Sail training ships and navigation schools teach officers to fix a position without electronics. They need a hand-held brass sextant of the traditional kind, which measures the angle between the sun, moon or a star and the sea horizon. The navigator holds it upright in the right hand on a moving deck, often in gloves and spray. He brings the two images together in a telescope, then reads the angle from a scale, at dusk if need be.

The navigator must be able to dim the sky image and the horizon image separately, in several steps, and to look at the sun without harm. While looking, he must also be able to change the brightness of one image against the other. Coarse setting should be quick. Fine setting must have no backlash, and the reading must stay put once it is made. Between sights the instrument lies face up on a chart table. The mirrors must be adjustable on board with simple tools.

The telescope is supplied separately and has an M28 x 1 male thread.

| Target or limit | Value |
|---|---|
| Yearly volume | 200 |
| Range of readings | at least -2° to 120° |
| Smallest step that can be read | finer than 1 minute |
| Fine setting, per turn of the control | 10 to 30 minutes |
| Fine setting, whole range | at least 2° |
| Force on the handle, any direction | 40 N |
| Knock at the telescope's thread | 30 N |
| Press of brow or finger where the scale is read | 15 N |
| Room for fingers between handle and frame | at least 18 mm |
| Inside of the carrying case, arm and shades in any position | 350 x 300 x 150 mm |
| Mass without telescope | at most 1.6 kg |

## Design

**What a step under one minute asks of the scale**

Turning a mirror by one degree turns the reflected ray by two, so half a degree of arc counts as one degree. I divide the arc every 20 minutes of reading and read it with a vernier of 40 parts on 39 divisions: 20/40 gives half a minute. That is 15 seconds of arc, or 0.012 mm at the reading radius of 168 mm.

A pair of 55 mm lenses magnifies 7.4 times and shows this step as 0.09 mm. An eye that resolves one minute sees 0.073 mm at 250 mm. A 120 mm radius would save brass, but its step would appear as only 0.065 mm. The case sets the upper limit, since with the 170 mm scale the swing of the arm already takes 310 mm.

The other way to read is a worm and drum on a toothed limb. There the teeth carry the load, and their wear goes straight into the reading. Divided lines touch nothing, so I keep the vernier. Its underside is bevelled to a feather edge 0.03 mm thick, 0.06 mm over the scale, which keeps parallax small. Scale and vernier are nickel silver, pale behind fine lines and slow to tarnish.

**A pivot without play**

If a plain bearing lets the arm shift by 0.02 mm, the reading moves by 0.02/168 rad of arc, doubled: 49 seconds. That is more than the vernier's step. The spindle is therefore a bronze cone of 1:8, lapped into a brass socket 24 mm long, and a 25 N wave washer draws it home and takes up wear. The cone's friction costs about 400 N x 0.12 x 4.75/190 = 1.2 N at the fine control.

**Grip the limb, then creep**

A block rides on the limb with the arm. An M4 screw from below squeezes the limb between the block and a loose bronze shoe. Ten newtons at the rim of its knob give 10 x 10.2/(0.2 x 4) = 127 N, and two rubbing faces then hold about 30 N. That is more than the 19 N the whole instrument weighs, so the arm's weight can't shift the clamped block. A third of a turn back frees it for quick coarse setting.

The block's tongue sits between a fine screw of 0.5 mm pitch and a sprung plunger. At 190 mm from the pivot, one turn moves the reading 18 minutes. The spring has 20 coils of 0.5 mm wire and is compressed 8.8 to 13.8 mm at 0.64 N/mm. It pushes with 5.6 to 8.8 N, which is above the pivot's friction and well below the clamp's grip, so the screw always stays against the tongue.

**Two light paths and their shades**

The index mirror stands over the pivot and throws the sky image across to the horizon glass. That glass is silvered up to 26 mm above its lug and clear above, so the horizon is seen through it directly. The two mirrors are parallel at zero. Each glass rests on three points, with a spring clip opposite each. One point of the index mirror and two of the horizon glass are capstan screws, turned with a pin.

Four square shades of density 1, 2, 3 and 5 stand in the sky path, and three round ones of density 0.5, 1 and 5 in the horizon path. The density 5 glasses are solar filters, which also hold back ultraviolet and infrared. Filters for looking at the sun start at a density of about 4.5, so a density 4 glass alone would be too weak, and so would horizon shades of 0.5 + 1 + 2 = 3.5 together. For the horizon itself, steps of 0.5, 1 and 1.5 remain. Loose filters in a slot would be lighter, but are easily lost on deck. Hinged frames on one pin would drag each other, so a washer keyed to the pin stands on each side of every frame.

The telescope also sees past the horizon glass: over the 155 mm to it, a sun 6° to the side shifts the beam's edge by 16 mm, from 13.5 to 29.5 mm off axis, while the glass's frame ends at 21 mm. A black brass screen, 0.8 mm thick and soldered to the back of that frame, closes this gap. It stands obliquely, so it needs 29.5 mm on the arm's side and 31.4 mm on the other, and reaches 29.7 and 31.7 mm. It also rises 31 mm above the axis of the raised telescope. At the highest reading the arm passes it by about 1 mm. Toward the arm it laps 3 mm over the clear glass, since there such a sun would also slip past the round frame; the beam on the axis stays free.

**Balancing the two images**

The telescope's collar slides on a bracket and is driven by an M4 feed screw. Its axis travels from 5.5 mm below the edge of the silvering to 2.5 mm above, which shares the light between the images. A second knob locks it. Two small screws tilt the threaded ring, tapped M28 x 1 to suit the telescope, until the telescope looks parallel to the frame.

A 30 N knock with the collar raised acts 28.5 mm above the frame. It bends the bracket's foot through its countersunk holes: 855 N·mm over about 13 mm³ is 66 MPa, which C360 bar carries, since even annealed it yields only at about 125 MPa.

**Frame, handle and legs**

The frame is one brass casting: a 3 mm web with ribs 8 mm deep, and three 64 mm rings that tie the pivot disc to the bars and limb. Plate of 8 mm would need most of its thickness milled away between the ribs.

The mahogany handle hangs on two brass pillars, 23 mm below the frame. A 40 N side load at its far end puts 46 N on one pillar. With a lever of 36.5 mm, an 8 mm shoulder and 7.5 mm² of stud, that is 46 x 36.5/4/7.5 = 56 MPa, in the same bar. Three legs keep the handle 7 mm off the table.

**Making 200 a year**

- **Frame:** sand cast with 1.5° draft, then milled, bored and tapped.
- **Scale:** soldered in blank, then skimmed and divided on the frame about the socket's bore, so that its centre is the pivot's. An offset of 0.01 mm would already cost 25 seconds.
- **Arms, plates, horizon screen and shade frames:** cut from C260 sheet, which bends and burnishes well; half-hard for the magnifier's arm.
- **Turned and milled pieces:** C360 bar, with round inside corners for the cutter and reliefs at the threads.
- **Spindle, mirror clips, shade washers and clamp shoe:** phosphor bronze.
- **Handle:** routed from mahogany, drilled and oiled.
- **Coil spring:** wound from stainless wire.
- **Bought:** glasses, lenses, slotted screws, nuts, washers, the spring cap and the feed screw's pin.

**Order of assembly**

1. Solder the scale, fit the socket and stop screw, and divide.
2. Fix the rising bracket, the two shade stacks and the horizon glass, whose frame is blackened with its screen already soldered on.
3. Slide the block with its shoe onto the limb, which then shuts the shoe in.
4. Build up the arm, lap the spindle, and fit it with its wave washer.
5. Add guide, vernier, fine screw, plunger and spring, then the index mirror.
6. Fit legs, pillars, handle, collar and magnifier. Square the mirrors and set zero.

**Check against the brief**

| Target | Verdict |
|---|---|
| -2° to 120° | met: the vernier reads -5° to 137° |
| Finer than 1 minute | met in the division, 30 seconds; the centring of scale and pivot is to be tested |
| 10 to 30 minutes a turn | met: 18 |
| Fine range 2° | met: 2.9° |
| Handle 40 N | met: 56 MPa in the stud |
| Telescope 30 N | met: 66 MPa in the bracket's foot |
| Reading press 15 N | met: 15 x 74.5/9.9 = 113 MPa in the neck of the magnifier's arm, which needs half-hard sheet, yielding above 250 MPa |
| Finger room 18 mm | met: 23 mm, and 20 mm at the end under the socket's flange |
| Case | met: about 310 x 270 x 135 mm over all positions |
| Mass 1.6 kg | missed: about 1.96 kg |
| Reading at dusk | missed: there is no lamp, so a torch is needed; the ground glass by the scale only softens outside light. A small sealed battery lamp must be added beside it before release; its make, its brightness and a place clear of the magnifier have to be worked out |
| Sun without harm | missed: light can pass the inner edge of the square frames, as shown below |
| Salt and spray | to be tested; nothing is sealed, and the edges of the mirrors' silvering must be varnished before release, which isn't specified yet |
| Use in gloves | to be tested: the knobs are 18 to 27 mm across, but the finger pins of the square shades only 6.3 mm high, and the round shades have none |
| 200 a year | suited to these processes; not costed |

The excess mass is the price of brass at this radius, even with a ribbed frame and hollowed mirror mounts. Before release the buyer must accept it, with a little more for the lamp and the screen at the square frames. Light alloy for the mirror mounts and shade frames, about 0.4 kg of brass, would save only 0.27 of the 0.36 kg and corrode against brass in spray.

The shades need care. A square frame must be pushed fully home, or sunlight passes its inner edge. It must be checked again after a neighbour is moved, as the play of the keyed washers can drag it a few degrees. Even then I estimate that a sliver of up to 0.4 mm² stays open beside the density 5 glass for a sun 6° off axis. A fixed black screen must cover the frames' inner edge, wide enough for this drag and this sun; what it takes from both images has to be worked out. Only the density 5 glasses are for the sun; the others may be added to them, but never used on it without them. The screen at the square frames must be in place, and screens and filters measured in both paths, before release. The model does not have this screen yet, nor the lamp.

Above 127° the folded horizon shades lie in the arm's way and have to be left standing. On its legs, with the arm at the low end, the instrument should tip at about 19° without its telescope. The telescope's weight lies outside the line between two legs and lowers this by several degrees, so tipping is also to be tested, with the telescope fitted. If a heeling ship reaches that angle, the legs must be set wider before release.

design.py (build123d, millimetres) builds the pieces and their assembly, and ends with product, the parts list, where each made piece names the folder of its shop programs. Its other words: bodies: what moves as one, the first standing still; joins: how the copies of a body hold; joints: a tree, each at 0 in the pose drawn; stops: copies that meet at the end of a range; couples: gears, screws, belts and cables; followers: pushed along until they touch; springs: their two ends; order: each copy with the way it comes from, and how far; show: about six seconds of the product at work; yearly: how many are made in a year; spec: the ratings, loads, sizes and flows of such a product. Part 1 of 2:

FILE: design.py
"""Brass vernier sextant with a three-circle frame, lying face up. The pivot is the z axis; the limb lies toward -x."""
from math import acos, asin, atan2, cos, degrees, pi, radians, sin, sqrt, tan

from build123d import *


PITCH = {1.6: 0.35, 2: 0.4, 2.5: 0.45, 3: 0.5, 4: 0.7, 5: 0.8}
FINE = 0.5  # pitch of the tangent screw and of the magnifier's threads
BEND_K, SINK = 0.38, 2.2  # neutral line of a bend; a countersink's width in screw diameters
KNURL_PITCH, KNURL_DEPTH = 0.8, 0.15

# Frame; angles about the pivot count from the middle of the limb toward the telescope
FACE = 65  # height of its face over the floor
DEPTH, LUG_T, WEB_T, DRAFT, CORNER = 8, 4, 3, 1.5, 1.5
RIB_W, HUB_D, BOSS_D = 4, 32, 12  # under the web
DISC_D = 61
RINGS, RING_BORE, RING_D = [(-62, 0), (-112.5, -45.5), (-112.5, 45.5)], 64, 71.5
BAR_ANGLE, BAR_IN, BAR_OUT = 32, 11.5, 18
STRUT_AT, STRUT_W = 56, 4.5
WEB_ANGLE, WEB_W = 22, 24
LIMB_IN, LIMB_OUT, LIMB_HALF, LIMB_T, LIMB_RISE = 160.5, 180.5, 44.5, 3.5, 1
RIB_IN, RIB_OUT, RIB_CAST, RIB_FILLET = 164, 167, 169, 2.5
LEGS = [(-125.5, -97), (-125.5, 97), (-7, 25.5)]
PILLARS = [(-118, 0), (-24.5, 0)]
LEG_TIP = 2.2
STUD_L, STUD_HOLE = 5.2, 7.3  # M4, on legs and pillars

# Scale and vernier: 20 minutes a division, read to 30 seconds; a milling machine divides no finer
# The strip is soldered in blank, then skimmed and divided on the frame, about the socket's bore.
SCALE_IN, SCALE_OUT, SCALE_T = 163, 170, 0.8
READ_R, SCALE_START, TICK_W, TICK_DEPTH = 168, 169.2, 0.04, 0.035
SCALE_FROM, SCALE_TO, DIVISIONS, VERNIER_PARTS = -5, 150, 3, 40
VERNIER_SEAT, VERNIER_W, VERNIER_L, VERNIER_T, VERNIER_TILT = 35.8, 35.6, 12.5, 0.5, 22
FEATHER, VERNIER_GAP = 0.03, 0.06  # the vernier's edge, and its height over the scale
TOP_READING, STOP_R = 138, 176.5  # there the sliding block meets a screw under the limb

# Pivot: the 1:8 cones are lapped together to the arm's height, and a wave washer of 25 N draws them home
SOCKET_D, SOCKET_L, SOCKET_FLANGE_T, SOCKET_SCREW_R, TAPER_TOP, TAPER_END = 14, 24, 3, 10.5, 11, 8
SPINDLE_FLANGE_D, SPINDLE_FLANGE_T, SPINDLE_SCREW_R, SPIGOT_D = 26, 3, 9.5, 8
SPINDLE_SQUARE, THRUST_T, RECESS_D, RECESS_DEPTH, WAIST = 5, 3.2, 28, 2.5, (8, 17)
PIVOT_WAVE_D, PIVOT_WAVE_BORE, PIVOT_WAVE_T, PIVOT_WAVE_H = 14, 8.2, 0.15, 0.6

# Index arm
ARM_AT, ARM_GAP, ARM_T, HEAD_D, TABLE_T = -0.5, 0.2, 2.5, 30, 4
HOLLOW_R, HOLLOW_W, HOLLOW_DEPTH = 22, 13, 2.5  # under the mirror table
FOOT_HALF, FOOT_R, WINDOW_X, WINDOW_W = 9.3, 185.6, -160, 38
PLATE_IN, PLATE_OUT, PLATE_T = 176.5, 204, 1.5
INNER_SCREWS = [(-180.5, -26), (-180.5, 26)]
OUTER_SCREWS = [(-197.5, -28), (-197.5, 28)]

# Clamp and tangent screw, from the arm's underside
SLIDE_R, SLIDE_PLAY, BLOCK_HALF, LIP_IN, LIP_TOP = 186, 0.05, 5, 176, 1.9
RAIL_TOP = ARM_T - SLIDE_PLAY  # the vernier plate rides on this, and keeps the vernier off the scale
JAW_IN, JAW_TOP, JAW_T = 173.5, -4, 7.5
SHOE_D, SHOE_T, SHOE_POCKET = 4.8, 2, 5  # the limb shuts the shoe in its pocket
CLAMP_R, CLAMP_ANGLE, CLAMP_THREAD, CLAMP_KNOB = 177.9, 2.8, 9.5, 24
TONGUE_OUT, TONGUE_Y, TONGUE_W, TONGUE_LOW, FINE_TRAVEL = 194, 13.7, 5, -8.7, 2.5
TANGENT_X, TANGENT_Z, TANGENT_D, TANGENT_THREAD, TANGENT_NECK, TANGENT_L = -190, -5.2, 5, 20, 23.5, 40.5
GUIDE_FROM, GUIDE_TO, GUIDE_LOW, GUIDE_FLANGE_T = -20, 27, -10.5, 3.5
PLUNGER_BORE, PLUNGER_L, CAP_L = 4.2, 10, 5
SPRING_D, SPRING_WIRE, SPRING_COILS, SPRING_FREE = 4, 0.5, 20, 27.5
SPRING_L = TONGUE_Y - TONGUE_W / 2 - PLUNGER_L - GUIDE_FROM - CAP_L

# Diffuser and magnifier
DIFFUSER_W, DIFFUSER_H, DIFFUSER_T, DIFFUSER_LEAN = 41.5, 17.5, 1.2, 12
EAR_X, EAR_Y, EAR_W, EAR_T, EAR_SCREW, EAR_H = -162, 22.2, 6, 2, 6, 11.5
POST_X, POST_H, POST_SCREW_Y, JOURNAL_D, POST_SQUARE = -91, 24.3, 9.3, 6, 4.5
SWING_AT, SWING_T, SWING_BEND, SWING_DIP, SWING_REACH = 10, 3, 63.5, 12, 81
POST_FLANGE_T, WAVE_T, WAVE_GAP, KEYED_T = 2, 0.5, 0.7, 3
POST_SEAT = POST_H + SWING_T + WAVE_GAP
POST_TOP = POST_SEAT + KEYED_T - 0.2
HOLDER_SEAT, HOLDER_LOW, HOLDER_STEP, HOLDER_TOP = 18.5, -3.5, 2, 12.5
TUBE_D, TUBE_THREAD, TUBE_LOW, TUBE_STEP, TUBE_TOP = 17, 16, -10.5, 4, 19.5
CAP_D, CAP_T, EYE_HOLE, CELL_D, CELL_T, CELL_BORE = 21.4, 3, 6.4, 13, 1.5, 8
CELL_THREAD, CELL_L, CELL_TAP, CELL_GAP = 11, 3, 3.6, 0.2  # cap and cell clamp their lenses before their shoulders seat
LENS_D, LENS_EDGE, LENS_F, LENS_STOP, GLASS_INDEX = 10, 1.5, 55, 8.5, 1.517
LENS_R = (GLASS_INDEX - 1) * LENS_F

# Optics: the telescope looks nearly along +y, through the horizon glass
SIGHT_X, SIGHT_Z, SIGHT_ANGLE, SIGHT_L, INDEX_ANGLE = -50, 87.5, 1, 155.5, -16.5
GLASS_T, GLASS_PLAY, PAD_H, SEAT_R, RIM = 3.6, 0.2, 0.6, 1.1, 3
CASE_W, CASE_H, CASE_BACK, CASE_FRONT, CASE_FOOT_T = 57.5, 37, -2.5, 4.8, 2
CASE_SCREWS = [(-20, -14), (0, -23.5), (20, -14)]
HORIZON_W, HORIZON_H, HORIZON_T, HORIZON_SILL, SILVER_H = 42.5, 45, 8.7, 8, 18
HORIZON_SCREWS = [(-11, -1), (11, -1)]  # countersunk, so that they locate the frame
SCREEN_SIDES, SCREEN_TOP, SCREEN_OPEN, SCREEN_LAP, SCREEN_T = (-29.5, 34.5), 59.5, (-15, 18.25), 2.5, 0.8  # behind the horizon frame
BACK_WALL, POCKET_R = 1.3, 4.2  # pockets behind both glasses
ADJUST_IN, ADJUSTER_T, ADJUSTER_SCREW, CAPSTAN_L, CAPSTAN_D, CAPSTAN_HEAD = 4.5, 3, 7.5, 9, 5.3, 4.5
CLIP_T, CLIP_W, CLIP_R, CLIP_ANGLE, CLIP_PRELOAD, CLIP_SCREW = 0.3, 6, 1, 100, 4, 3
PAD_IN, PAD_UP = 7, 2  # from the side of the case and the foot of the glass

SHADE_T, SHADE_WASHER_T, SHADE_BOSS_R, SHADE_PIN_D, CHEEK_T = 3, 0.8, 6, 5, 5
PIN_FLATS, FLATS_PLAY, PIN_PLAY = 3.5, 0.1, 0.02  # two flats key the pin in the cheek and the washers on the pin
PIN_SEAT, PIN_THREAD, PIN_WASHER_T, PIN_NUT_T = 3.8, 5.7, 0.5, 1.5  # two nuts behind the cheek set and lock the friction
SQUARE_GLASS_D, ROUND_GLASS_D, SHADE_GLASS_T, SHADE_LEDGE = 31, 29, 2, 0.75
GLASS_SUNK, BEZEL_LAP, BEZEL_W, BEZEL_DIP = 0.4, 0.3, 1, 0.1  # the rim is burnished over the glass from behind
SQUARE_DENSITIES, ROUND_DENSITIES = (5, 3, 2, 1), (0.5, 1, 5)  # the sun's shade is next to the horizon glass, where it covers most
SHADE_PITCH = SHADE_T + SHADE_WASHER_T
INDEX_SHADES, INDEX_STACK_ANGLE, INDEX_PIN = 4, 28, (19.5, 51, 68)
SQUARE_LEFT, SQUARE_RIGHT, SQUARE_LOW, SQUARE_TOP, SQUARE_CORNER, SQUARE_GLASS = -42, -4, 4.5, 48.5, 15, (-23, 27)
FINGER_PINS, FINGER_H, INDEX_LEAN, INDEX_OUT = (-7.5, -38.5), 6.3, 5, 160  # out, they lie below the beam
INDEX_BASE, INDEX_BASE_TOP, INDEX_BASE_SCREWS, PEG_R = (-18.5, -6.8), 1.5, [(-14, -1), (-14, 7)], 2.2
HORIZON_SHADES, HORIZON_PIN, ROUND_D, ROUND_REACH, ROUND_OUT, ROUND_UP = 3, (-77.5, 113.4, 75.5), 39, 32, 162, 110
HORIZON_BASE, HORIZON_BASE_SCREWS, BASE_HOLE = (-11.5, 9.5), [(-7.5, 5.5), (0.5, 5.5)], 5

# Rising collar
RISER_W, RISER_Y, RISER_T, RISER_FOOT_T, RISER_LOW = 16.5, -75, 5, 3.5, 21.5
RISER_SCREWS = [(-4, 11), (4, 11)]
COLLAR_D, COLLAR_T, COLLAR_BORE, RIDGE_H, STEM_LOW = 38.5, 6.3, 31, 0.6, 35
RING_T, RING_THREAD, RING_PITCH, RING_SCREW_R, RING_HEAD = 6.5, 28, 1, 17, 1.3
FEED_Y, FEED_TOP, FEED_KNOB, FEED_NUT_L, FEED_RING_D, FEED_RING_T, FEED_PIN_D = -3.3, 51, 7, 10, 6.2, 3.5, 1.5
FEED_PLAY = 0.15  # end play of the bracket's foot between knob and ring
LOCK_Z, LOCK_D, LOCK_L, RISE = 59.5, 18, 13.8, (-2, 6)
KEY_W, KEY_L, KEY_H = 8, 8, 1.5

# Handle
HANDLE_FROM, HANDLE_TO, HANDLE_W, HANDLE_T, HANDLE_GAP = -133, -11, 40, 27, 23
HANDLE_TOP_R, HANDLE_LOW_R, HANDLE_END_R, HANDLE_SEAT, HANDLE_WASHER_T = 3, 12, 19, 10, 0.8
HANDLE_TOP = FACE - DEPTH - HANDLE_GAP
HANDLE_SCREW_Z = HANDLE_TOP - HANDLE_SEAT - HANDLE_WASHER_T

SIT = (Align.CENTER, Align.CENTER, Align.MIN)
HANG = (Align.CENTER, Align.CENTER, Align.MAX)
UPRIGHT, FLIP = Rot(90, 0, 0), Rot(180, 0, 0)
ARM_Z = FACE + LIMB_RISE + ARM_GAP
ARM = Pos(0, 0, ARM_Z) * Rot(0, 0, ARM_AT)
SOCKET_TOP = FACE - RECESS_DEPTH - ARM_Z  # from the arm's underside; the spindle's flange stands clear of it
SPINDLE_END = SOCKET_TOP - SOCKET_L - PIVOT_WAVE_H
SPINDLE_TIP = SPINDLE_END - THRUST_T + 0.2
RISER = Pos(SIGHT_X, RISER_Y, 0) * Rot(0, 0, SIGHT_ANGLE)
HORIZON_AT = (RISER * Pos(0, SIGHT_L, FACE)).position
HORIZON_ANGLE = (degrees(atan2(-HORIZON_AT.X, HORIZON_AT.Y)) + SIGHT_ANGLE) / 2  # it turns the ray from the pivot into the telescope
HORIZON = Pos(HORIZON_AT) * Rot(0, 0, HORIZON_ANGLE)
ZERO_AT = HORIZON_ANGLE - INDEX_ANGLE  # the arm's angle with the mirrors parallel
TOP_AT = ZERO_AT - TOP_READING / 2
ROUND_IN = degrees(acos((SIGHT_X - (HORIZON_PIN[1] - RISER_Y) * tan(radians(SIGHT_ANGLE)) - HORIZON_PIN[0]) / ROUND_REACH))
INDEX_STACK = Rot(0, 0, INDEX_STACK_ANGLE) * Pos(INDEX_PIN) * UPRIGHT
HORIZON_STACK = Pos(HORIZON_PIN) * UPRIGHT


def at(place, *point):
    return tuple((place * Pos(*point)).position)


def polar(radius, angle):
    return -radius * cos(radians(angle)), -radius * sin(radians(angle))


def outline(*points, mode=Mode.ADD):
    """Adds a face through the points; a third number is the radius of the arc that arrives there (+ clockwise)."""
    with BuildLine() as path:
        for a, b in zip(points, points[1:] + points[:1]):
            RadiusArc(a[:2], b[:2], b[2]) if len(b) > 2 else Line(a[:2], b[:2])
    face = Face(path.wire())
    add(face if face.normal_at().Z > 0 else -face, mode=mode)


def both_sides(*points):
    """The points, and their mirror image about the x axis on the way back."""
    back = [(p[0], -p[1], *q[2:]) for p, q in zip(points, points[1:] + ((0, 0),))]
    return *points, *back[::-1]


def sector(inner, outer, half, mode=Mode.ADD):
    outline((*polar(inner, half), -inner), polar(outer, half), (*polar(outer, -half), outer), polar(inner, -half), mode=mode)


def patch(x0, x1, y0, y1, mode=Mode.ADD):
    outline((x0, y0), (x1, y0), (x1, y1), (x0, y1), mode=mode)


def turned(*points):
    """Adds a body of revolution about z from its half section."""
    with BuildSketch(Plane.XZ) as half:
        outline(*points)
    revolve(half.sketch, Axis.Z)


def relief(pitch):
    return max(1.5 * pitch, 1)


def stud(d, shoulder, length, pitch=None):
    """Half section of a thread from its shoulder to its tip: relief, thread, chamfer. A negative length points down."""
    pitch, way = pitch or PITCH[d], length / abs(length)
    root, start, tip = d / 2 - 0.65 * pitch, shoulder + way * relief(pitch), shoulder + length
    return [(root, shoulder), (root, start), (d / 2, start), (d / 2, tip - way * 0.65 * pitch), (root, tip)]


def drill(d, depth):
    """Cuts holes that go down from the current locations."""
    Cylinder(d / 2, depth, align=HANG, mode=Mode.SUBTRACT)


def sink(d, depth):
    """Cuts clearance holes, countersunk for ISO 2009 heads."""
    drill(d + 0.2, depth)
    Cone(0, SINK * d / 2, SINK * d / 2, align=HANG, mode=Mode.SUBTRACT)


def slot(z, width, depth):
    with Locations((0, 0, z)):
        Box(20, width, 2 * depth, mode=Mode.SUBTRACT)


def square(across, z0, z1):
    """Mills a square on the round between z0 and z1."""
    with BuildSketch(Plane.XY.offset(z0)) as waste:
        Circle(across)
        Rectangle(across, across, mode=Mode.SUBTRACT)
    extrude(waste.sketch, z1 - z0, mode=Mode.SUBTRACT)


def knurl(d, z0, z1):
    """Presses straight grooves into the rim between z0 and z1."""
    count = round(pi * d / KNURL_PITCH)
    with BuildSketch(Plane.XY.offset(z0)) as grooves:
        with PolarLocations(d / 2, count, 180 / count):
            RegularPolygon(KNURL_DEPTH, 4)
    extrude(grooves.sketch, z1 - z0, mode=Mode.SUBTRACT)


def allowance(t, angle, radius):
    return radians(abs(angle)) * (radius + BEND_K * t)


def flap(t, x, angle, radius):
    """Where a bend that starts at x takes the rest of the blank; a positive angle bends up."""
    z = t + radius if angle > 0 else -radius
    return Pos(x, 0, z) * Rot(0, -angle, 0) * Pos(-x - allowance(t, angle, radius), 0, -z)


def fold(blank, t, x, angle, radius):
    """Bends a flat blank at x."""
    with BuildPart() as bent:
        extrude(blank, t)
        rest = bent.part.split(Plane.YZ.offset(x + allowance(t, angle, radius)), Keep.TOP)
        split(bisect_by=Plane.YZ.offset(x), keep=Keep.BOTTOM)
        revolve(faces().group_by(Axis.X)[-1], Axis((x, 0, t + radius if angle > 0 else -radius), (0, -angle, 0)), abs(angle))
        add(flap(t, x, angle, radius) * rest)
    return bent.part


# Frame, scale, legs and handle
def round_windows(plan):
    for window in plan.face().inner_wires():
        add(Face(window) - Face(window.offset_2d(-CORNER).offset_2d(CORNER)))


def rings_and_bars(bar_w, web_w):
    with Locations(RINGS):
        Circle(RING_D / 2)
    sector(RIB_IN, RIB_CAST, LIMB_HALF + 0.6)
    for side in (1, -1):
        with Locations(Rot(0, 0, side * BAR_ANGLE) * Pos(-RIB_IN / 2, side * (bar_w / 2 - BAR_OUT))):
            Rectangle(RIB_IN + 1, bar_w)
        with Locations(Rot(0, 0, side * WEB_ANGLE) * Pos(8 - RIB_IN, 0)):
            Rectangle(18, web_w)


def lug_plan():
    with BuildSketch() as plan:
        Circle(DISC_D / 2)
        Circle(DISC_D / 2 - WEB_T, mode=Mode.SUBTRACT)
        outline((-27, -35.5), (-36.5, -57, -26), (-38, -68.5, 14), (-62, -68.5), (-63.5, -57, 14))  # for the telescope
        outline((-96, 78), (-93, 79.3), (-79, 88, -9), (-89, 102, -20), (-89, 119), (-68, 119), (-68, 97), (-56, 87, -10), (-33, 94), (-29.5, 82),
                (-24, 57, -25), *(at(INDEX_STACK, -9.5, 0, w)[:2] for w in (-6, 24)), (-12, 25.5))  # for horizon glass and shades, its far edge
    return plan.sketch


def frame_plan():
    """The frame's face, without the limb and the bores of the rings."""
    with BuildSketch() as plan:
        Circle(DISC_D / 2)
        add(lug_plan())
        rings_and_bars(BAR_OUT - BAR_IN, WEB_W)
        with Locations([Rot(0, 0, side * BAR_ANGLE) * Pos(-STRUT_AT, -side * (BAR_IN / 2 + 1)) for side in (1, -1)]):
            Rectangle(STRUT_W, BAR_IN)
        with Locations(PILLARS[0]):
            Rectangle(17, 28)
        for x, y in LEGS[:2]:
            fillet(vertices().sort_by_distance((x - 6, y + (3 if y > 0 else -3), 0))[:2], 9)
        round_windows(plan)
    return plan.sketch


def rib_plan():
    """What has the full depth"""
    with BuildSketch() as plan:
        Circle(HUB_D / 2)
        rings_and_bars(RIB_W, RIB_W)
        with Locations(LEGS + PILLARS):
            Circle(BOSS_D / 2)
        with Locations([polar(RIB_IN - 2, side * (LIMB_HALF - 4)) for side in (1, -1)]):
            Circle(BOSS_D / 2)
        with Locations(Pos(PILLARS[0]), Pos(PILLARS[1]) * Rot(0, 0, 90)):
            Rectangle(RIB_W, 28)
        round_windows(plan)
    return plan.sketch & frame_plan()


def drafted(plan, top, low):
    with BuildPart() as layer:
        extrude(Pos(0, 0, top) * plan, low - top)
        draft(faces().filter_by(lambda face: abs(face.normal_at().Z) < 0.1), Plane.XY.reverse(), DRAFT)
    return layer.part


def frame_web(top, depth):
    """The frame as it is cast: a thin web, stiffened by ribs. The pattern's wax fillets are left out"""
    with BuildPart() as web:
        for plan, deep in ((frame_plan(), WEB_T), (lug_plan(), LUG_T), (rib_plan(), depth)):
            for face in plan.faces():
                add(drafted(face, top, -deep))
    return web.part


def rib_fillet():
    """Where the rib meets the underside of the limb."""
    under, foot = LIMB_RISE - LIMB_T, RIB_IN + 0.2
    with BuildPart() as cove:
        with BuildSketch(Plane.XZ.rotated((0, 0, 180 - LIMB_HALF))):
            outline((foot - RIB_FILLET, under, -RIB_FILLET), (foot - RIB_FILLET, under + 1), (foot, under + 1), (foot, under - RIB_FILLET))
        revolve(axis=Axis.Z, revolution_arc=2 * LIMB_HALF)
    return cove.part


def make_frame():
    with BuildPart() as frame:
        add([frame_web(0, DEPTH), rib_fillet()])
        with BuildSketch():  # the rib is milled to size
            sector(LIMB_IN, LIMB_OUT, LIMB_HALF + 1)
            sector(LIMB_IN, RIB_OUT, LIMB_HALF, Mode.SUBTRACT)
        extrude(amount=-DEPTH, mode=Mode.SUBTRACT)
        with BuildSketch(Plane.XY.offset(LIMB_RISE)):
            sector(LIMB_IN, LIMB_OUT, LIMB_HALF)
        extrude(amount=-LIMB_T)
        with BuildSketch(Plane.XY.offset(LIMB_RISE)):
            sector(SCALE_IN - 0.1, SCALE_OUT + 0.1, LIMB_HALF + 1)
        extrude(amount=-SCALE_T, mode=Mode.SUBTRACT)
        with Locations(RINGS):
            drill(RING_BORE, DEPTH)
        drill(SOCKET_D, DEPTH)
        drill(RECESS_D, RECESS_DEPTH)
        with Locations(SOCKET_SCREWS + LUG_SCREWS + [(*STOP_AT, LIMB_RISE)]):
            drill(3, DEPTH)
        with Locations([Pos(*p, -LUG_T) * FLIP for p in UNDER_SCREWS]):
            sink(3, LUG_T)
        with Locations([Pos(*p, -DEPTH) * FLIP for p in LEGS + PILLARS]):
            drill(4, STUD_HOLE)
    return frame.part


SOCKET_SCREWS = [polar(SOCKET_SCREW_R, a) for a in (60, 180, 300)]
SPINDLE_SCREWS = [polar(SPINDLE_SCREW_R, a) for a in (30, 150, 270)]
LUG_SCREWS = [at(RISER, *p)[:2] for p in RISER_SCREWS]

UNDER_SCREWS = [*(at(HORIZON, *p)[:2] for p in HORIZON_SCREWS), *(at(INDEX_STACK, u, 0, w)[:2] for u, w in INDEX_BASE_SCREWS),
                *(at(HORIZON_STACK, u, 0, w)[:2] for u, w in HORIZON_BASE_SCREWS)]
STOP_AT = polar(STOP_R, TOP_AT - BLOCK_HALF - degrees(asin(5.5 / 2 / STOP_R)))
DIVISION = 0.5 / DIVISIONS  # degrees of arc
VERNIER_SPAN = (VERNIER_PARTS - 1) * DIVISION
SCALE_TICKS = [(ZERO_AT + VERNIER_SPAN / 2 - k * DIVISION, 5.5 if k % (5 * DIVISIONS) == 0 else 4 if k % DIVISIONS == 0 else 2.8)
               for k in range(SCALE_FROM * DIVISIONS, SCALE_TO * DIVISIONS + 1)]  # angle, length
VERNIER_TICKS = [(VERNIER_SPAN * (0.5 - k / VERNIER_PARTS), 4.5 if k % 10 == 0 else 3 if k % 2 == 0 else 2) for k in range(VERNIER_PARTS + 1)]


def engrave(ticks, start, way, top):
    """Cuts radial V lines from the radius start, outward (way 1) or inward (-1)."""
    with BuildSketch(Plane.YZ.offset(-start), mode=Mode.PRIVATE) as vee:
        outline((0, top - TICK_DEPTH), (TICK_W, top + TICK_DEPTH), (-TICK_W, top + TICK_DEPTH))
    add([Rot(0, 0, angle) * Solid.extrude(vee.sketch.face(), (-way * length, 0, 0)) for angle, length in ticks], mode=Mode.SUBTRACT)


def make_scale():
    with BuildPart() as strip:
        with BuildSketch():
            sector(SCALE_IN, SCALE_OUT, LIMB_HALF)
        extrude(amount=SCALE_T)
        engrave(SCALE_TICKS, SCALE_START, -1, SCALE_T)
    return strip.part

def make_leg():
    length = FACE - DEPTH
    with BuildPart() as leg:
        turned((0, 0), (LEG_TIP, LEG_TIP, -LEG_TIP), (3.4, length), *stud(4, length, STUD_L), (0, length + STUD_L))
    return leg.part


def make_pillar():
    with BuildPart() as pillar:
        turned((0, 0), (10.5, 0), (10.5, 1.5), (9, 3, -1.5), (5.5, 3), (4, 5, 2.2), (4, HANDLE_GAP), *stud(4, HANDLE_GAP, STUD_L), (0, HANDLE_GAP + STUD_L))
        with Locations(FLIP):
            drill(4, 10)
    return pillar.part


def make_handle():
    with BuildPart() as handle:
        with BuildSketch():
            with Locations(((HANDLE_FROM + HANDLE_TO) / 2, 0)):
                RectangleRounded(HANDLE_TO - HANDLE_FROM, HANDLE_W, HANDLE_END_R)
        extrude(amount=-HANDLE_T)
        fillet(edges().group_by(Axis.Z)[0], HANDLE_LOW_R)
        fillet(edges().group_by(Axis.Z)[-1], HANDLE_TOP_R)
        with Locations([Pos(*p, -HANDLE_T) * FLIP for p in PILLARS]):
            CounterBoreHole(2.25, 4.75, HANDLE_T - HANDLE_SEAT, HANDLE_T)
    return handle.part


# Pivot
SOCKET_UNDER = RECESS_DEPTH - DEPTH  # the frame's underside, from the top of the socket


def make_socket():
    flange, r = SOCKET_UNDER - SOCKET_FLANGE_T, SOCKET_D / 2 - 0.01
    with BuildPart() as socket:
        turned((TAPER_TOP / 2, 0), (TAPER_END / 2, -SOCKET_L), (6.5, -SOCKET_L), (6.5, flange), (14, flange), (14, SOCKET_UNDER),
               (r, SOCKET_UNDER), (r, -0.3), (r - 0.3, 0))
        with Locations(SOCKET_SCREWS):
            Hole(1.7, SOCKET_L)
    return socket.part


def make_spindle():
    top = -SPINDLE_FLANGE_T

    def taper(down, under=0):
        return (TAPER_TOP + (TAPER_END - TAPER_TOP) * down / SOCKET_L) / 2 - under, SOCKET_TOP - down

    with BuildPart() as spindle:
        turned((0, SPINDLE_TIP), (3.4, SPINDLE_TIP), (3.4, SPINDLE_END), taper(SOCKET_TOP - SPINDLE_END),
               taper(WAIST[1] + 1), taper(WAIST[1], 0.25), taper(WAIST[0], 0.25), taper(WAIST[0] - 1), taper(SOCKET_TOP - top),
               (SPINDLE_FLANGE_D / 2, top), (SPINDLE_FLANGE_D / 2, 0), (SPIGOT_D / 2 - 0.01, 0), (SPIGOT_D / 2 - 0.01, 5.2),
               (SPIGOT_D / 2 - 0.3, 5.5), (0, 5.5))
        square(SPINDLE_SQUARE - 0.05, SPINDLE_TIP, SPINDLE_END)
        with Locations(Pos(0, 0, SPINDLE_TIP) * FLIP):
            drill(3, 7.5)
        with Locations([Pos(*p, top) * FLIP for p in SPINDLE_SCREWS]):
            sink(2.5, SPINDLE_FLANGE_T)
    return spindle.part


def square_washer(d, t, across, edge):
    with BuildPart() as washer:
        turned((0, 0), (d / 2, 0), (d / 2, t - edge), (d / 2 - edge, t, -edge), (0, t))
        Box(across, across, 2 * t, mode=Mode.SUBTRACT)
    return washer.part


def make_thrust_washer():
    return square_washer(PIVOT_WAVE_D, THRUST_T, SPINDLE_SQUARE, 1)


def make_pivot_wave():
    rise = (PIVOT_WAVE_H - PIVOT_WAVE_T) / 2
    rims = [Edge.make_spline([(*polar(d / 2, a), rise + rise * cos(radians(3 * a))) for a in range(0, 360, 10)], periodic=True)
            for d in (PIVOT_WAVE_BORE, PIVOT_WAVE_D)]
    with BuildPart() as washer:
        extrude(Face.make_surface_from_curves(*rims), PIVOT_WAVE_T, dir=(0, 0, 1))
    return washer.part


# Index arm
def arm_plan():
    with BuildSketch() as plan:
        Circle(HEAD_D / 2)
        outline(*both_sides((0, HEAD_D / 2), (-145.5, 11.3), (-145.5, 13.3), (*polar(155.5, -FOOT_HALF), 15), polar(FOOT_R, -FOOT_HALF),
                            (-sqrt(FOOT_R**2 - WINDOW_W**2 / 4), WINDOW_W / 2, -FOOT_R), (WINDOW_X - 1.5, WINDOW_W / 2),
                            (WINDOW_X, WINDOW_W / 2 - 1.5, 1.5)))
    return plan.sketch


POST_SCREWS = [(POST_X, -POST_SCREW_Y), (POST_X, POST_SCREW_Y)]
EAR_SCREWS = [(EAR_X - EAR_SCREW, -EAR_Y), (EAR_X - EAR_SCREW, EAR_Y)]
TABLE_SCREWS = [at(Rot(0, 0, INDEX_ANGLE), *p)[:2] for p in CASE_SCREWS]


def make_arm():
    with BuildPart() as arm:
        extrude(arm_plan(), ARM_T)
        Hole(SPIGOT_D / 2)
        for d, places in ((2.7, SPINDLE_SCREWS), (4.5, TABLE_SCREWS[:1]), (2.5, INNER_SCREWS), (2, EAR_SCREWS)):
            with Locations(places):
                Hole(d / 2)
        with Locations([Pos(p) * FLIP for p in POST_SCREWS]):
            sink(2, ARM_T)
    return arm.part


def hollow_plan():
    with BuildSketch() as plan:
        SlotArc(CenterArc((0, 0), HOLLOW_R, INDEX_ANGLE - 3, 186, mode=Mode.PRIVATE), HOLLOW_W)
    return plan.sketch


def make_table():
    with BuildPart() as table:
        Cylinder(DISC_D / 2, TABLE_T, align=SIT)
        Hole(SPIGOT_D / 2)
        for d, places in ((2.5, SPINDLE_SCREWS), (4, TABLE_SCREWS)):
            with Locations(places):
                Hole(d / 2)
        extrude(hollow_plan(), HOLLOW_DEPTH, mode=Mode.SUBTRACT)
    return table.part


VERNIER = Pos(-READ_R, 0, VERNIER_GAP - ARM_GAP) * Rot(0, VERNIER_TILT, 0) * Pos(READ_R, 0, FEATHER - VERNIER_T)


def plate_plan():
    with BuildSketch() as plan:
        sector(PLATE_IN, PLATE_OUT, FOOT_HALF)
        patch(-PLATE_IN - 0.2, -READ_R, -VERNIER_SEAT / 2, VERNIER_SEAT / 2, Mode.SUBTRACT)
    return plan.sketch


def make_vernier_plate():
    with BuildPart() as plate:
        extrude(plate_plan(), PLATE_T)
        with Locations(Pos(0, 0, -ARM_T) * VERNIER * Pos(-READ_R, 0, 0)):
            Box(40, VERNIER_SEAT, 5, align=SIT, mode=Mode.SUBTRACT)
        with Locations(INNER_SCREWS + OUTER_SCREWS):
            Hole(1.35)
    return plate.part


def make_vernier():
    """Its underside is bevelled to a feather edge that lies flat over the scale"""
    edge, back = VERNIER_T - FEATHER, -READ_R - VERNIER_L
    with BuildPart() as vernier:
        with BuildSketch(Plane.XZ):
            outline((-READ_R, edge), (-READ_R, VERNIER_T), (back, VERNIER_T), (back, 0), (-READ_R - edge / tan(radians(VERNIER_TILT)), 0))
        extrude(amount=VERNIER_W / 2, both=True)
        engrave(VERNIER_TICKS, READ_R - 0.1, 1, VERNIER_T)
    return vernier.part


# Clamp and tangent screw
CLAMP_AT = polar(CLAMP_R, CLAMP_ANGLE)


def make_block():
    with BuildPart() as block:
        with BuildSketch(Plane.XY.offset(LIP_TOP)):
            sector(LIP_IN, SLIDE_R, BLOCK_HALF)
        extrude(amount=JAW_TOP - LIP_TOP)
        with BuildSketch(Plane.XY.offset(-ARM_GAP)):
            Circle(LIMB_OUT + SLIDE_PLAY)
        extrude(amount=JAW_TOP + ARM_GAP, mode=Mode.SUBTRACT)
        with BuildSketch(Plane.XY.offset(JAW_TOP)):
            sector(JAW_IN, SLIDE_R, BLOCK_HALF)
        extrude(amount=-JAW_T)
        with BuildSketch(Plane.XY.offset(RAIL_TOP)):
            sector(SLIDE_R - 3, SLIDE_R, BLOCK_HALF)
            patch(-TONGUE_OUT, 3 - SLIDE_R, TONGUE_Y - TONGUE_W / 2, TONGUE_Y + TONGUE_W / 2)
            fillet(vertices().sort_by_distance((-SLIDE_R, TONGUE_Y - TONGUE_W / 2, 0))[0], 2.1)
        extrude(amount=TONGUE_LOW - RAIL_TOP)
        with BuildSketch(Plane.XY.offset(JAW_TOP)):  # the lip is notched for the drill
            SlotCenterPoint(polar(CLAMP_R - 5, CLAMP_ANGLE), CLAMP_AT, SHOE_POCKET)
        extrude(amount=LIP_TOP - JAW_TOP, mode=Mode.SUBTRACT)
        with Locations((*CLAMP_AT, JAW_TOP)):
            CounterBoreHole(2, SHOE_POCKET / 2, SHOE_T)
    return block.part


def make_shoe():
    with BuildPart() as shoe:
        Cylinder(SHOE_D / 2, SHOE_T, align=SIT)
    return shoe.part


def make_clamp_screw():
    with BuildPart() as screw:
        turned((0, -CLAMP_KNOB), (9.7, -CLAMP_KNOB), (10.2, 0.5 - CLAMP_KNOB), (10.2, 2.5 - CLAMP_KNOB), (9.5, 3 - CLAMP_KNOB), (3, 11 - CLAMP_KNOB, 9),
               (3, -CLAMP_THREAD), *stud(4, -CLAMP_THREAD, CLAMP_THREAD), (0, 0))
    return screw.part


def make_guide():
    half = TONGUE_W / 2 + FINE_TRAVEL
    with BuildPart() as guide:
        with BuildSketch(Plane.XY.offset(ARM_T)):
            sector(SLIDE_R + SLIDE_PLAY, PLATE_OUT - 0.5, FOOT_HALF - 0.2)
        extrude(amount=-GUIDE_FLANGE_T)
        with BuildSketch(Plane.XY.offset(ARM_T)):
            patch(-TONGUE_OUT - 4.5, -LIMB_OUT, GUIDE_FROM, GUIDE_TO)
            Circle(SLIDE_R + SLIDE_PLAY, mode=Mode.SUBTRACT)
        extrude(amount=GUIDE_LOW - ARM_T)
        with BuildSketch(Plane.XY.offset(ARM_T)):
            with Locations((-SLIDE_R, TONGUE_Y)):
                RectangleRounded(2 * (TONGUE_OUT + 2.5 - SLIDE_R), 2 * half, 2.1)
            outline((-SLIDE_R - 2, TONGUE_Y - half), (-SLIDE_R + 1, TONGUE_Y - half - 3), (-SLIDE_R + 1, TONGUE_Y))
        extrude(amount=TONGUE_LOW - SLIDE_PLAY - ARM_T, mode=Mode.SUBTRACT)
        with Locations(Pos(TANGENT_X, GUIDE_FROM, TANGENT_Z) * UPRIGHT):
            drill(PLUNGER_BORE, TONGUE_Y - GUIDE_FROM)
            drill(5, CAP_L + 1.5)
        with Locations(Pos(TANGENT_X, GUIDE_TO, TANGENT_Z) * Rot(-90, 0, 0)):
            drill(TANGENT_D, GUIDE_TO - TONGUE_Y)
        with Locations([(*p, ARM_T) for p in OUTER_SCREWS]):
            drill(2.5, GUIDE_FLANGE_T)
    return guide.part


def make_tangent_screw():
    r = TANGENT_D / 2
    with BuildPart() as screw:
        turned((0, 0), (1.6, 0.3, -4.5), (1.6, 1), (r, 1.9), (r, TANGENT_THREAD), (r - 0.35, TANGENT_THREAD), (r - 0.35, TANGENT_NECK),
               (r, TANGENT_NECK), (r, 27.5), (2.9, 27.5), (2.9, 29.5), (10.2, TANGENT_L - 2.5, 11), (10.8, TANGENT_L - 2),
               (10.8, TANGENT_L - 0.5), (10.2, TANGENT_L), (0, TANGENT_L))
    return screw.part


def make_plunger():
    r = PLUNGER_BORE / 2 - 0.03
    with BuildPart() as plunger:
        turned((0, -3), (1.15, -3), (1.4, -2.75), (1.4, 0), (r, 0), (r, PLUNGER_L - 0.4), (0, PLUNGER_L, -5.5))
    return plunger.part


# Diffuser and magnifier
EAR_BEND = (EAR_T, 0, 90 + DIFFUSER_LEAN, EAR_T)  # thickness, start, angle, radius


def ear_blank():
    half, knee = EAR_W / 2, allowance(EAR_T, 90 + DIFFUSER_LEAN, EAR_T)
    with BuildSketch() as blank:
        outline((-EAR_SCREW - 3, -half), (knee + 1, -half), (knee + EAR_H, -half), (knee + EAR_H, -0.2, -1.4), (knee + 1, half),
                (-EAR_SCREW - 3, half))
        with Locations((-EAR_SCREW, 0)):
            Circle(1.1, mode=Mode.SUBTRACT)
    return blank.sketch


def make_far_ear():
    return fold(ear_blank(), *EAR_BEND)


def make_near_ear():
    return make_far_ear().mirror(Plane.XZ)


def make_diffuser():
    with BuildPart() as glass:
        with BuildSketch():
            patch(0, DIFFUSER_H, -DIFFUSER_W / 2, DIFFUSER_W / 2)
            fillet(vertices().group_by(Axis.X)[-1], 3.5)
        extrude(amount=-DIFFUSER_T)
    return glass.part


def make_post():
    with BuildPart() as post:
        turned((0, 0), (11.5, 0), (11.5, 1.2), (10.7, POST_FLANGE_T, -0.8), (7.7, POST_FLANGE_T), (7.7, 2.8), (3.7, 10, 9), (3.7, 19), (5.3, 20.6, 1.7), (5.3, 22.2),
               (6.5, 22.7), (6.5, POST_H), (JOURNAL_D / 2 - 0.02, POST_H), (JOURNAL_D / 2 - 0.02, POST_TOP), (0, POST_TOP))
        square(POST_SQUARE - 0.05, POST_SEAT, POST_TOP)
        with Locations((0, 0, POST_TOP)):
            drill(3, 7.5)
        with Locations([Pos(0, side * POST_SCREW_Y) * FLIP for side in (1, -1)]):
            drill(2, POST_FLANGE_T)
    return post.part


def make_keyed_washer():
    return square_washer(13.5, KEYED_T, POST_SQUARE, 1)


SWING_FOLD = (SWING_T, SWING_BEND, -SWING_DIP, SWING_T)


def swing_blank():
    with BuildSketch() as blank:
        Circle(7)
        outline(*both_sides((4, 3.3), (24, 3.3), (33, 6, -20), (SWING_BEND - 1, 11.5), (SWING_REACH, 11.5)))
        outline(*both_sides((37, 4.2), (SWING_BEND - 1, 9), (SWING_REACH - 12.5, 9), (SWING_REACH - 11.5, 8, 1)), mode=Mode.SUBTRACT)
        with Locations((37.7, 0)):
            Circle(4.26, mode=Mode.SUBTRACT)
        with Locations((SWING_REACH, 0)):
            Circle(11.5)
            Circle(HOLDER_SEAT / 2, mode=Mode.SUBTRACT)
        Circle(JOURNAL_D / 2, mode=Mode.SUBTRACT)
    return blank.sketch


def make_swing_arm():
    return fold(swing_blank(), *SWING_FOLD)


def make_holder():
    with BuildPart() as holder:
        turned((TUBE_THREAD / 2, HOLDER_LOW), (HOLDER_SEAT / 2 - 0.1, HOLDER_LOW), (HOLDER_SEAT / 2 - 0.1, 0), (11.4, 0), (11.4, 1.5),
               (10.4, 3, -1.7), (9.5, 4.5, 1.8),
               (9.5, HOLDER_TOP), (TUBE_D / 2 + 0.03, HOLDER_TOP), (TUBE_D / 2 + 0.03, HOLDER_STEP), (TUBE_THREAD / 2, HOLDER_STEP))
    return holder.part


def sag(r):
    return LENS_R - sqrt(LENS_R**2 - r**2)


LENS_SEAT = CELL_L - CELL_GAP + LENS_EDGE + sag(LENS_D / 2) - sag(LENS_STOP / 2)


def make_lens_tube():
    with BuildPart() as tube:
        turned((LENS_STOP / 2, TUBE_LOW), (CELL_D / 2, TUBE_LOW), (CELL_D / 2, HOLDER_LOW), *stud(TUBE_THREAD, TUBE_STEP, HOLDER_LOW - TUBE_STEP, FINE)[::-1],
               (TUBE_D / 2, TUBE_STEP), (TUBE_D / 2, TUBE_TOP), (LENS_STOP / 2, TUBE_TOP))
        with Locations((0, 0, TUBE_TOP), Pos(0, 0, TUBE_LOW) * FLIP):
            drill(CELL_THREAD - FINE, LENS_SEAT)
            drill(CELL_THREAD, CELL_TAP)
    return tube.part


def make_eye_cap():
    with BuildPart() as cap:
        turned((EYE_HOLE / 2, 1.5), (EYE_HOLE / 2, -CELL_L), *stud(CELL_THREAD, 0, -CELL_L, FINE)[::-1], (10.2, 0), (CAP_D / 2, 0.5), (CAP_D / 2, 2),
               (10, 2.3), (10, CAP_T), (9.3, CAP_T))
        knurl(CAP_D, 0, CAP_T)
    return cap.part


def make_lens_cell():
    with BuildPart() as cell:
        turned((CELL_BORE / 2, CELL_T), (CELL_BORE / 2, -CELL_L), *stud(CELL_THREAD, 0, -CELL_L, FINE)[::-1], (CELL_D / 2, 0),
               (CELL_D / 2, CELL_T - 0.3), (CELL_D / 2 - 0.3, CELL_T))
    return cell.part


def make_lens():
    with BuildPart() as lens:
        turned((0, 0), (LENS_D / 2, 0), (LENS_D / 2, LENS_EDGE), (0, LENS_EDGE + sag(LENS_D / 2), -LENS_R))
    return lens.part


# Mirrors: each glass lies on three points, with a clip over each
def clip_places(width, height, sill, front, way):
    """The clips' screws, on top of a case and low on its sides; its front lies at y = front and looks that way."""
    y = front - way * CLIP_SCREW
    return [Plane((0, y, height), (0, way, 0), (0, 0, 1)).location, *(Plane((side * width / 2, y, sill + PAD_UP), (0, way, 0), (side, 0, 0)).location
            for side in (1, -1))]


def glass_seat(face, width, z0, z1, pads):
    """Cuts the recess for a glass below the plane face, leaving the pads."""
    with BuildSketch(face) as recess:
        with Locations((0, (z0 + z1) / 2)):
            RectangleRounded(width - 2 * RIM, z1 - z0, SEAT_R)
    extrude(recess.sketch, -GLASS_T - PAD_H, mode=Mode.SUBTRACT)
    with BuildSketch(face.offset(-GLASS_T)) as lands:
        for side in pads:
            with Locations((side * (width / 2 - PAD_IN), z0 + PAD_UP)):
                Rectangle(3, 2 * PAD_UP)
    extrude(lands.sketch, -PAD_H)


def pockets(face, depth, *patches):
    with BuildSketch(face) as waste:
        for sides in patches:
            patch(*sides)
        fillet(vertices(), POCKET_R)
    extrude(waste.sketch, -depth, mode=Mode.SUBTRACT)


CASE_POCKETS, HORIZON_POCKET = [(-25, -4, 8, 33), (4, 25, 8, 33)], (-18, 11, 10, 24)  # sides, foot and top

CASE_CLIPS = clip_places(CASE_W, CASE_H, RIM, CASE_FRONT, 1)
HORIZON_CLIPS = clip_places(HORIZON_W, HORIZON_H, HORIZON_SILL, -GLASS_T, -1)
HORIZON_ADJUSTERS = [(0, HORIZON_H - ADJUST_IN), (HORIZON_W / 2 - PAD_IN, HORIZON_SILL + PAD_UP)]
MOULDING_R, MOULDING_Y, MOULDING_Z, MOULDING_TOP = 4, -8.6, 2.9, 7.5

def make_index_case():
    with BuildPart() as case:
        with BuildSketch(Plane.YZ):
            outline((CASE_FRONT, 0), (CASE_FRONT, CASE_H), (CASE_BACK, CASE_H), (CASE_BACK, MOULDING_TOP), (-3.3, MOULDING_TOP),
                    (-3.3, MOULDING_Z + MOULDING_R), (MOULDING_Y + MOULDING_R, MOULDING_Z + MOULDING_R),
                    (MOULDING_Y, MOULDING_Z, -MOULDING_R), (-9.4, MOULDING_Z), (-9.4, CASE_FOOT_T), (-30, CASE_FOOT_T), (-30, 0))
        extrude(amount=CASE_W / 2, both=True)
        with BuildSketch(Plane.XY.rotated((0, 0, -90))):
            outline(*both_sides((-CASE_FRONT, CASE_W / 2), (9.4, CASE_W / 2), (19.3, 20, 11), (22.7, 7), (26, 3.3, -4.5), (27.5, 3.3)))
        extrude(amount=CASE_H, mode=Mode.INTERSECT)
        front = Plane((0, CASE_FRONT, 0), (-1, 0, 0), (0, 1, 0))
        glass_seat(front, CASE_W, RIM, CASE_H - RIM, (1, -1))
        pockets(front, CASE_FRONT - CASE_BACK - BACK_WALL, *CASE_POCKETS)
        with Locations([(*p, CASE_FOOT_T) for p in CASE_SCREWS]):
            drill(4.3, CASE_FOOT_T)
        with Locations(CASE_CLIPS):
            drill(2, RIM + 1)
        for d, z in ((2.7, CASE_H - ADJUST_IN), (1.6, CASE_H - ADJUST_IN - ADJUSTER_SCREW)):
            with Locations(Pos(0, CASE_BACK, z) * UPRIGHT):
                drill(d, CASE_FRONT - CASE_BACK)
    return case.part


def make_adjuster():
    """The nut of the index mirror's adjusting screw."""
    with BuildPart() as plate:
        with BuildSketch():
            patch(-3.5, 3.5, -ADJUSTER_SCREW - 3, ADJUST_IN)
        extrude(amount=ADJUSTER_T)
        Hole(1.25)
        with Locations((0, -ADJUSTER_SCREW)):
            Hole(0.9)
    return plate.part


def make_horizon_frame():
    front, back = Plane.XZ.offset(GLASS_T), HORIZON_T - GLASS_T
    with BuildPart() as frame:
        with BuildSketch(front):
            patch(-HORIZON_W / 2, HORIZON_W / 2, 0, HORIZON_H)
            with Locations((0, HORIZON_SILL + SILVER_H)):
                RectangleRounded(HORIZON_W - 2 * RIM, HORIZON_H - ADJUST_IN - 2.3 - HORIZON_SILL - SILVER_H, SEAT_R, align=(Align.CENTER, Align.MIN),
                                 mode=Mode.SUBTRACT)
        extrude(amount=-HORIZON_T)
        glass_seat(front, HORIZON_W, HORIZON_SILL, HORIZON_H - RIM, (-1,))
        pockets(Plane.XZ.offset(-PAD_H - BACK_WALL), back, HORIZON_POCKET)
        with Locations(HORIZON_CLIPS):
            drill(2, RIM + 1)
        with Locations([Pos(x, 0, z) * UPRIGHT for x, z in HORIZON_ADJUSTERS]):
            drill(2.5, back)
        with Locations([Pos(p) * FLIP for p in HORIZON_SCREWS]):
            drill(3, HORIZON_SILL)
    return frame.part


def make_horizon_screen():
    """Soldered to the back of the horizon frame, it stops sunlight that would pass beside or above the frame."""
    with BuildPart() as screen:
        with BuildSketch():
            patch(*SCREEN_SIDES, 0, SCREEN_TOP)
            patch(*SCREEN_OPEN, -1, HORIZON_H - SCREEN_LAP, Mode.SUBTRACT)
            fillet(vertices().group_by(Axis.Y)[-1], 4)
        extrude(amount=-SCREEN_T)
    return screen.part


def pane(width, height, t):
    """A glass with edged corners, its back on z = 0, standing on the x axis."""
    with BuildPart() as glass:
        with BuildSketch():
            RectangleRounded(width - 2 * RIM - GLASS_PLAY, height - GLASS_PLAY, SEAT_R, align=(Align.CENTER, Align.MIN))
        extrude(amount=t)
    return glass.part


CLIP_FOLD = (CLIP_T, CLIP_SCREW, -CLIP_ANGLE, CLIP_R)


def clip_blank():
    knee = CLIP_SCREW + allowance(CLIP_T, CLIP_ANGLE, CLIP_R)
    tip = knee - CLIP_R * tan(radians(CLIP_ANGLE))  # where the tongue comes down on the glass
    with BuildSketch() as blank:
        outline(*both_sides((-3.5, CLIP_W / 2), (knee + 1.5, CLIP_W / 2), (tip, 0.8, 9)))
        SlotOverall(3, 2.2, mode=Mode.SUBTRACT)  # to set the pressure
    return blank.sketch


def make_clip():
    return fold(clip_blank(), *CLIP_FOLD)


CAPSTAN_HOLES = [Pos(0, 0, CAPSTAN_L + CAPSTAN_HEAD / 2) * turn for turn in (UPRIGHT, Rot(0, 90, 0))]


def make_capstan():
    r, top = CAPSTAN_D / 2, CAPSTAN_L + CAPSTAN_HEAD
    with BuildPart() as screw:
        turned((0, 0), *stud(2.5, CAPSTAN_L, -CAPSTAN_L)[::-1], (r, CAPSTAN_L), (r, top - 0.3), (r - 0.3, top), (0, top))
        with Locations(CAPSTAN_HOLES):
            Hole(0.7)
    return screw.part


# Shades
INDEX_BASE_LOW, HORIZON_BASE_LOW = FACE - INDEX_PIN[2], FACE - HORIZON_PIN[2]


def square_plan():
    left = INDEX_BASE[0]
    foot = [at(Rot(0, 0, -INDEX_LEAN), u, INDEX_BASE_TOP)[:2] for u in (left, 0)]  # it lies on the bracket's base when the frame is home
    with BuildSketch() as plan:
        outline((SQUARE_RIGHT, SQUARE_TOP), (SQUARE_LEFT, SQUARE_TOP), (SQUARE_LEFT, SQUARE_LOW + SQUARE_CORNER),
                (SQUARE_LEFT + SQUARE_CORNER, SQUARE_LOW, -SQUARE_CORNER), (left - 2, SQUARE_LOW), *foot,
                (0, SHADE_BOSS_R), (SQUARE_RIGHT, SHADE_BOSS_R - SQUARE_RIGHT, -SQUARE_RIGHT))
        Circle(SHADE_BOSS_R)
    return plan.sketch


def round_plan():
    flare = radians(180 - ROUND_OUT)
    root = (-SHADE_BOSS_R * sin(flare), SHADE_BOSS_R * cos(flare))
    with BuildSketch() as plan:
        Circle(SHADE_BOSS_R)
        outline(*both_sides(root, (ROUND_REACH, root[1] + (ROUND_REACH - root[0]) * tan(flare))))
        with Locations((ROUND_REACH, 0)):
            Circle(ROUND_D / 2)
    return plan.sketch


def shade(plan, centre, glass_d, finger=None, burnished=True):
    seat = glass_d / 2 + 0.05
    with BuildPart() as frame:
        extrude(plan, SHADE_T)
        Hole(SHADE_PIN_D / 2)
        with Locations(Pos(centre) * FLIP):
            CounterBoreHole(glass_d / 2 - SHADE_LEDGE, seat, GLASS_SUNK + SHADE_GLASS_T, SHADE_T)
        if burnished:
            with Locations(centre):
                add(tube(2 * seat, glass_d - 2 * BEZEL_LAP, GLASS_SUNK))
                Cylinder(seat + BEZEL_W, BEZEL_DIP, align=SIT, mode=Mode.SUBTRACT)
        if finger:
            with Locations(Pos(finger, SQUARE_TOP, SHADE_T / 2) * Rot(-90, 0, 0)):
                drill(1.6, 4.2)
    return frame.part


def make_index_shade_a(burnished=True):
    return shade(square_plan(), SQUARE_GLASS, SQUARE_GLASS_D, FINGER_PINS[0], burnished)


def make_index_shade_b(burnished=True):
    return shade(square_plan(), SQUARE_GLASS, SQUARE_GLASS_D, FINGER_PINS[1], burnished)


def make_horizon_shade(burnished=True):
    return shade(round_plan(), (ROUND_REACH, 0), ROUND_GLASS_D, None, burnished)


def make_finger_pin():
    with BuildPart() as pin:
        turned((0, -3), *stud(1.6, 0, -3)[::-1], (1.4, 0), (1.4, 0.8), (1.05, 3.7, 2.2), (1.5, FINGER_H - 1.5, -1.5), (0, FINGER_H, -1.5))
    return pin.part


def keyed_hole(stock=0):
    """The hole for the pin and its flats, with so much stock left all round."""
    with BuildSketch() as hole:
        Circle(SHADE_PIN_D / 2 - stock)
        Rectangle(2 * SHADE_PIN_D, PIN_FLATS + FLATS_PLAY - 2 * stock, mode=Mode.INTERSECT)
    return hole.sketch


def make_shade_washer():
    with BuildPart() as washer:
        Cylinder(5.5, SHADE_WASHER_T, align=SIT)
        extrude(keyed_hole(), SHADE_WASHER_T, mode=Mode.SUBTRACT)
    return washer.part


def stack_length(count):
    return count * SHADE_PITCH + SHADE_WASHER_T


def shade_pin(count):
    head, r = stack_length(count) + WAVE_GAP, SHADE_PIN_D / 2 - PIN_PLAY
    with BuildPart() as pin:
        turned((0, -PIN_SEAT - PIN_THREAD), *stud(3, -PIN_SEAT, -PIN_THREAD)[::-1], (r, -PIN_SEAT), (r, head), (4.3, head), (4.3, head + 1.7),
               (4, head + 2), (0, head + 2))
        with Locations([(0, side * (PIN_FLATS / 2 + 1), -PIN_SEAT) for side in (1, -1)]):
            Box(SHADE_PIN_D, 2, PIN_SEAT + head - 0.2, align=SIT, mode=Mode.SUBTRACT)
    return pin.part


def make_index_pin():
    return shade_pin(INDEX_SHADES)


def make_horizon_pin():
    return shade_pin(HORIZON_SHADES)


def shade_bracket(count, base, cheek, screws, low):
    with BuildPart() as bracket:
        with BuildSketch():
            outline(*base)
        extrude(amount=count * SHADE_PITCH)
        with BuildSketch():
            outline(*cheek)
        extrude(amount=-CHEEK_T)
        extrude(keyed_hole(), -CHEEK_T, mode=Mode.SUBTRACT)
        with Locations([Pos(u, low, w) * UPRIGHT for u, w in screws]):
            drill(3, BASE_HOLE)
    return bracket.part


def make_index_bracket():
    """The shades stop on top of its base when they are in the beam, and with their necks on its peg when they are out."""
    (left, right), low, top, r = INDEX_BASE, INDEX_BASE_LOW, INDEX_BASE_TOP, SHADE_BOSS_R
    peg = Pos(at(Rot(0, 0, -INDEX_OUT) * Pos(0, r - SQUARE_RIGHT), *polar(-SQUARE_RIGHT - PEG_R, 45)))
    cheek = [(left, low), (right, low), (*polar(r, 42), 3.2), at(peg, *polar(PEG_R, 54))[:2], (*at(peg, PEG_R, 0)[:2], -PEG_R), (r, 0),
             (*polar(r, -36), -r), (-8, top, 3.2), (left, top)]
    with BuildPart() as bracket:
        add(shade_bracket(INDEX_SHADES, [(left, low), (right, low), (right, top), (left, top)], cheek, INDEX_BASE_SCREWS, low))
        with Locations(peg):
            Cylinder(PEG_R, INDEX_SHADES * SHADE_PITCH, align=SIT)
    return bracket.part
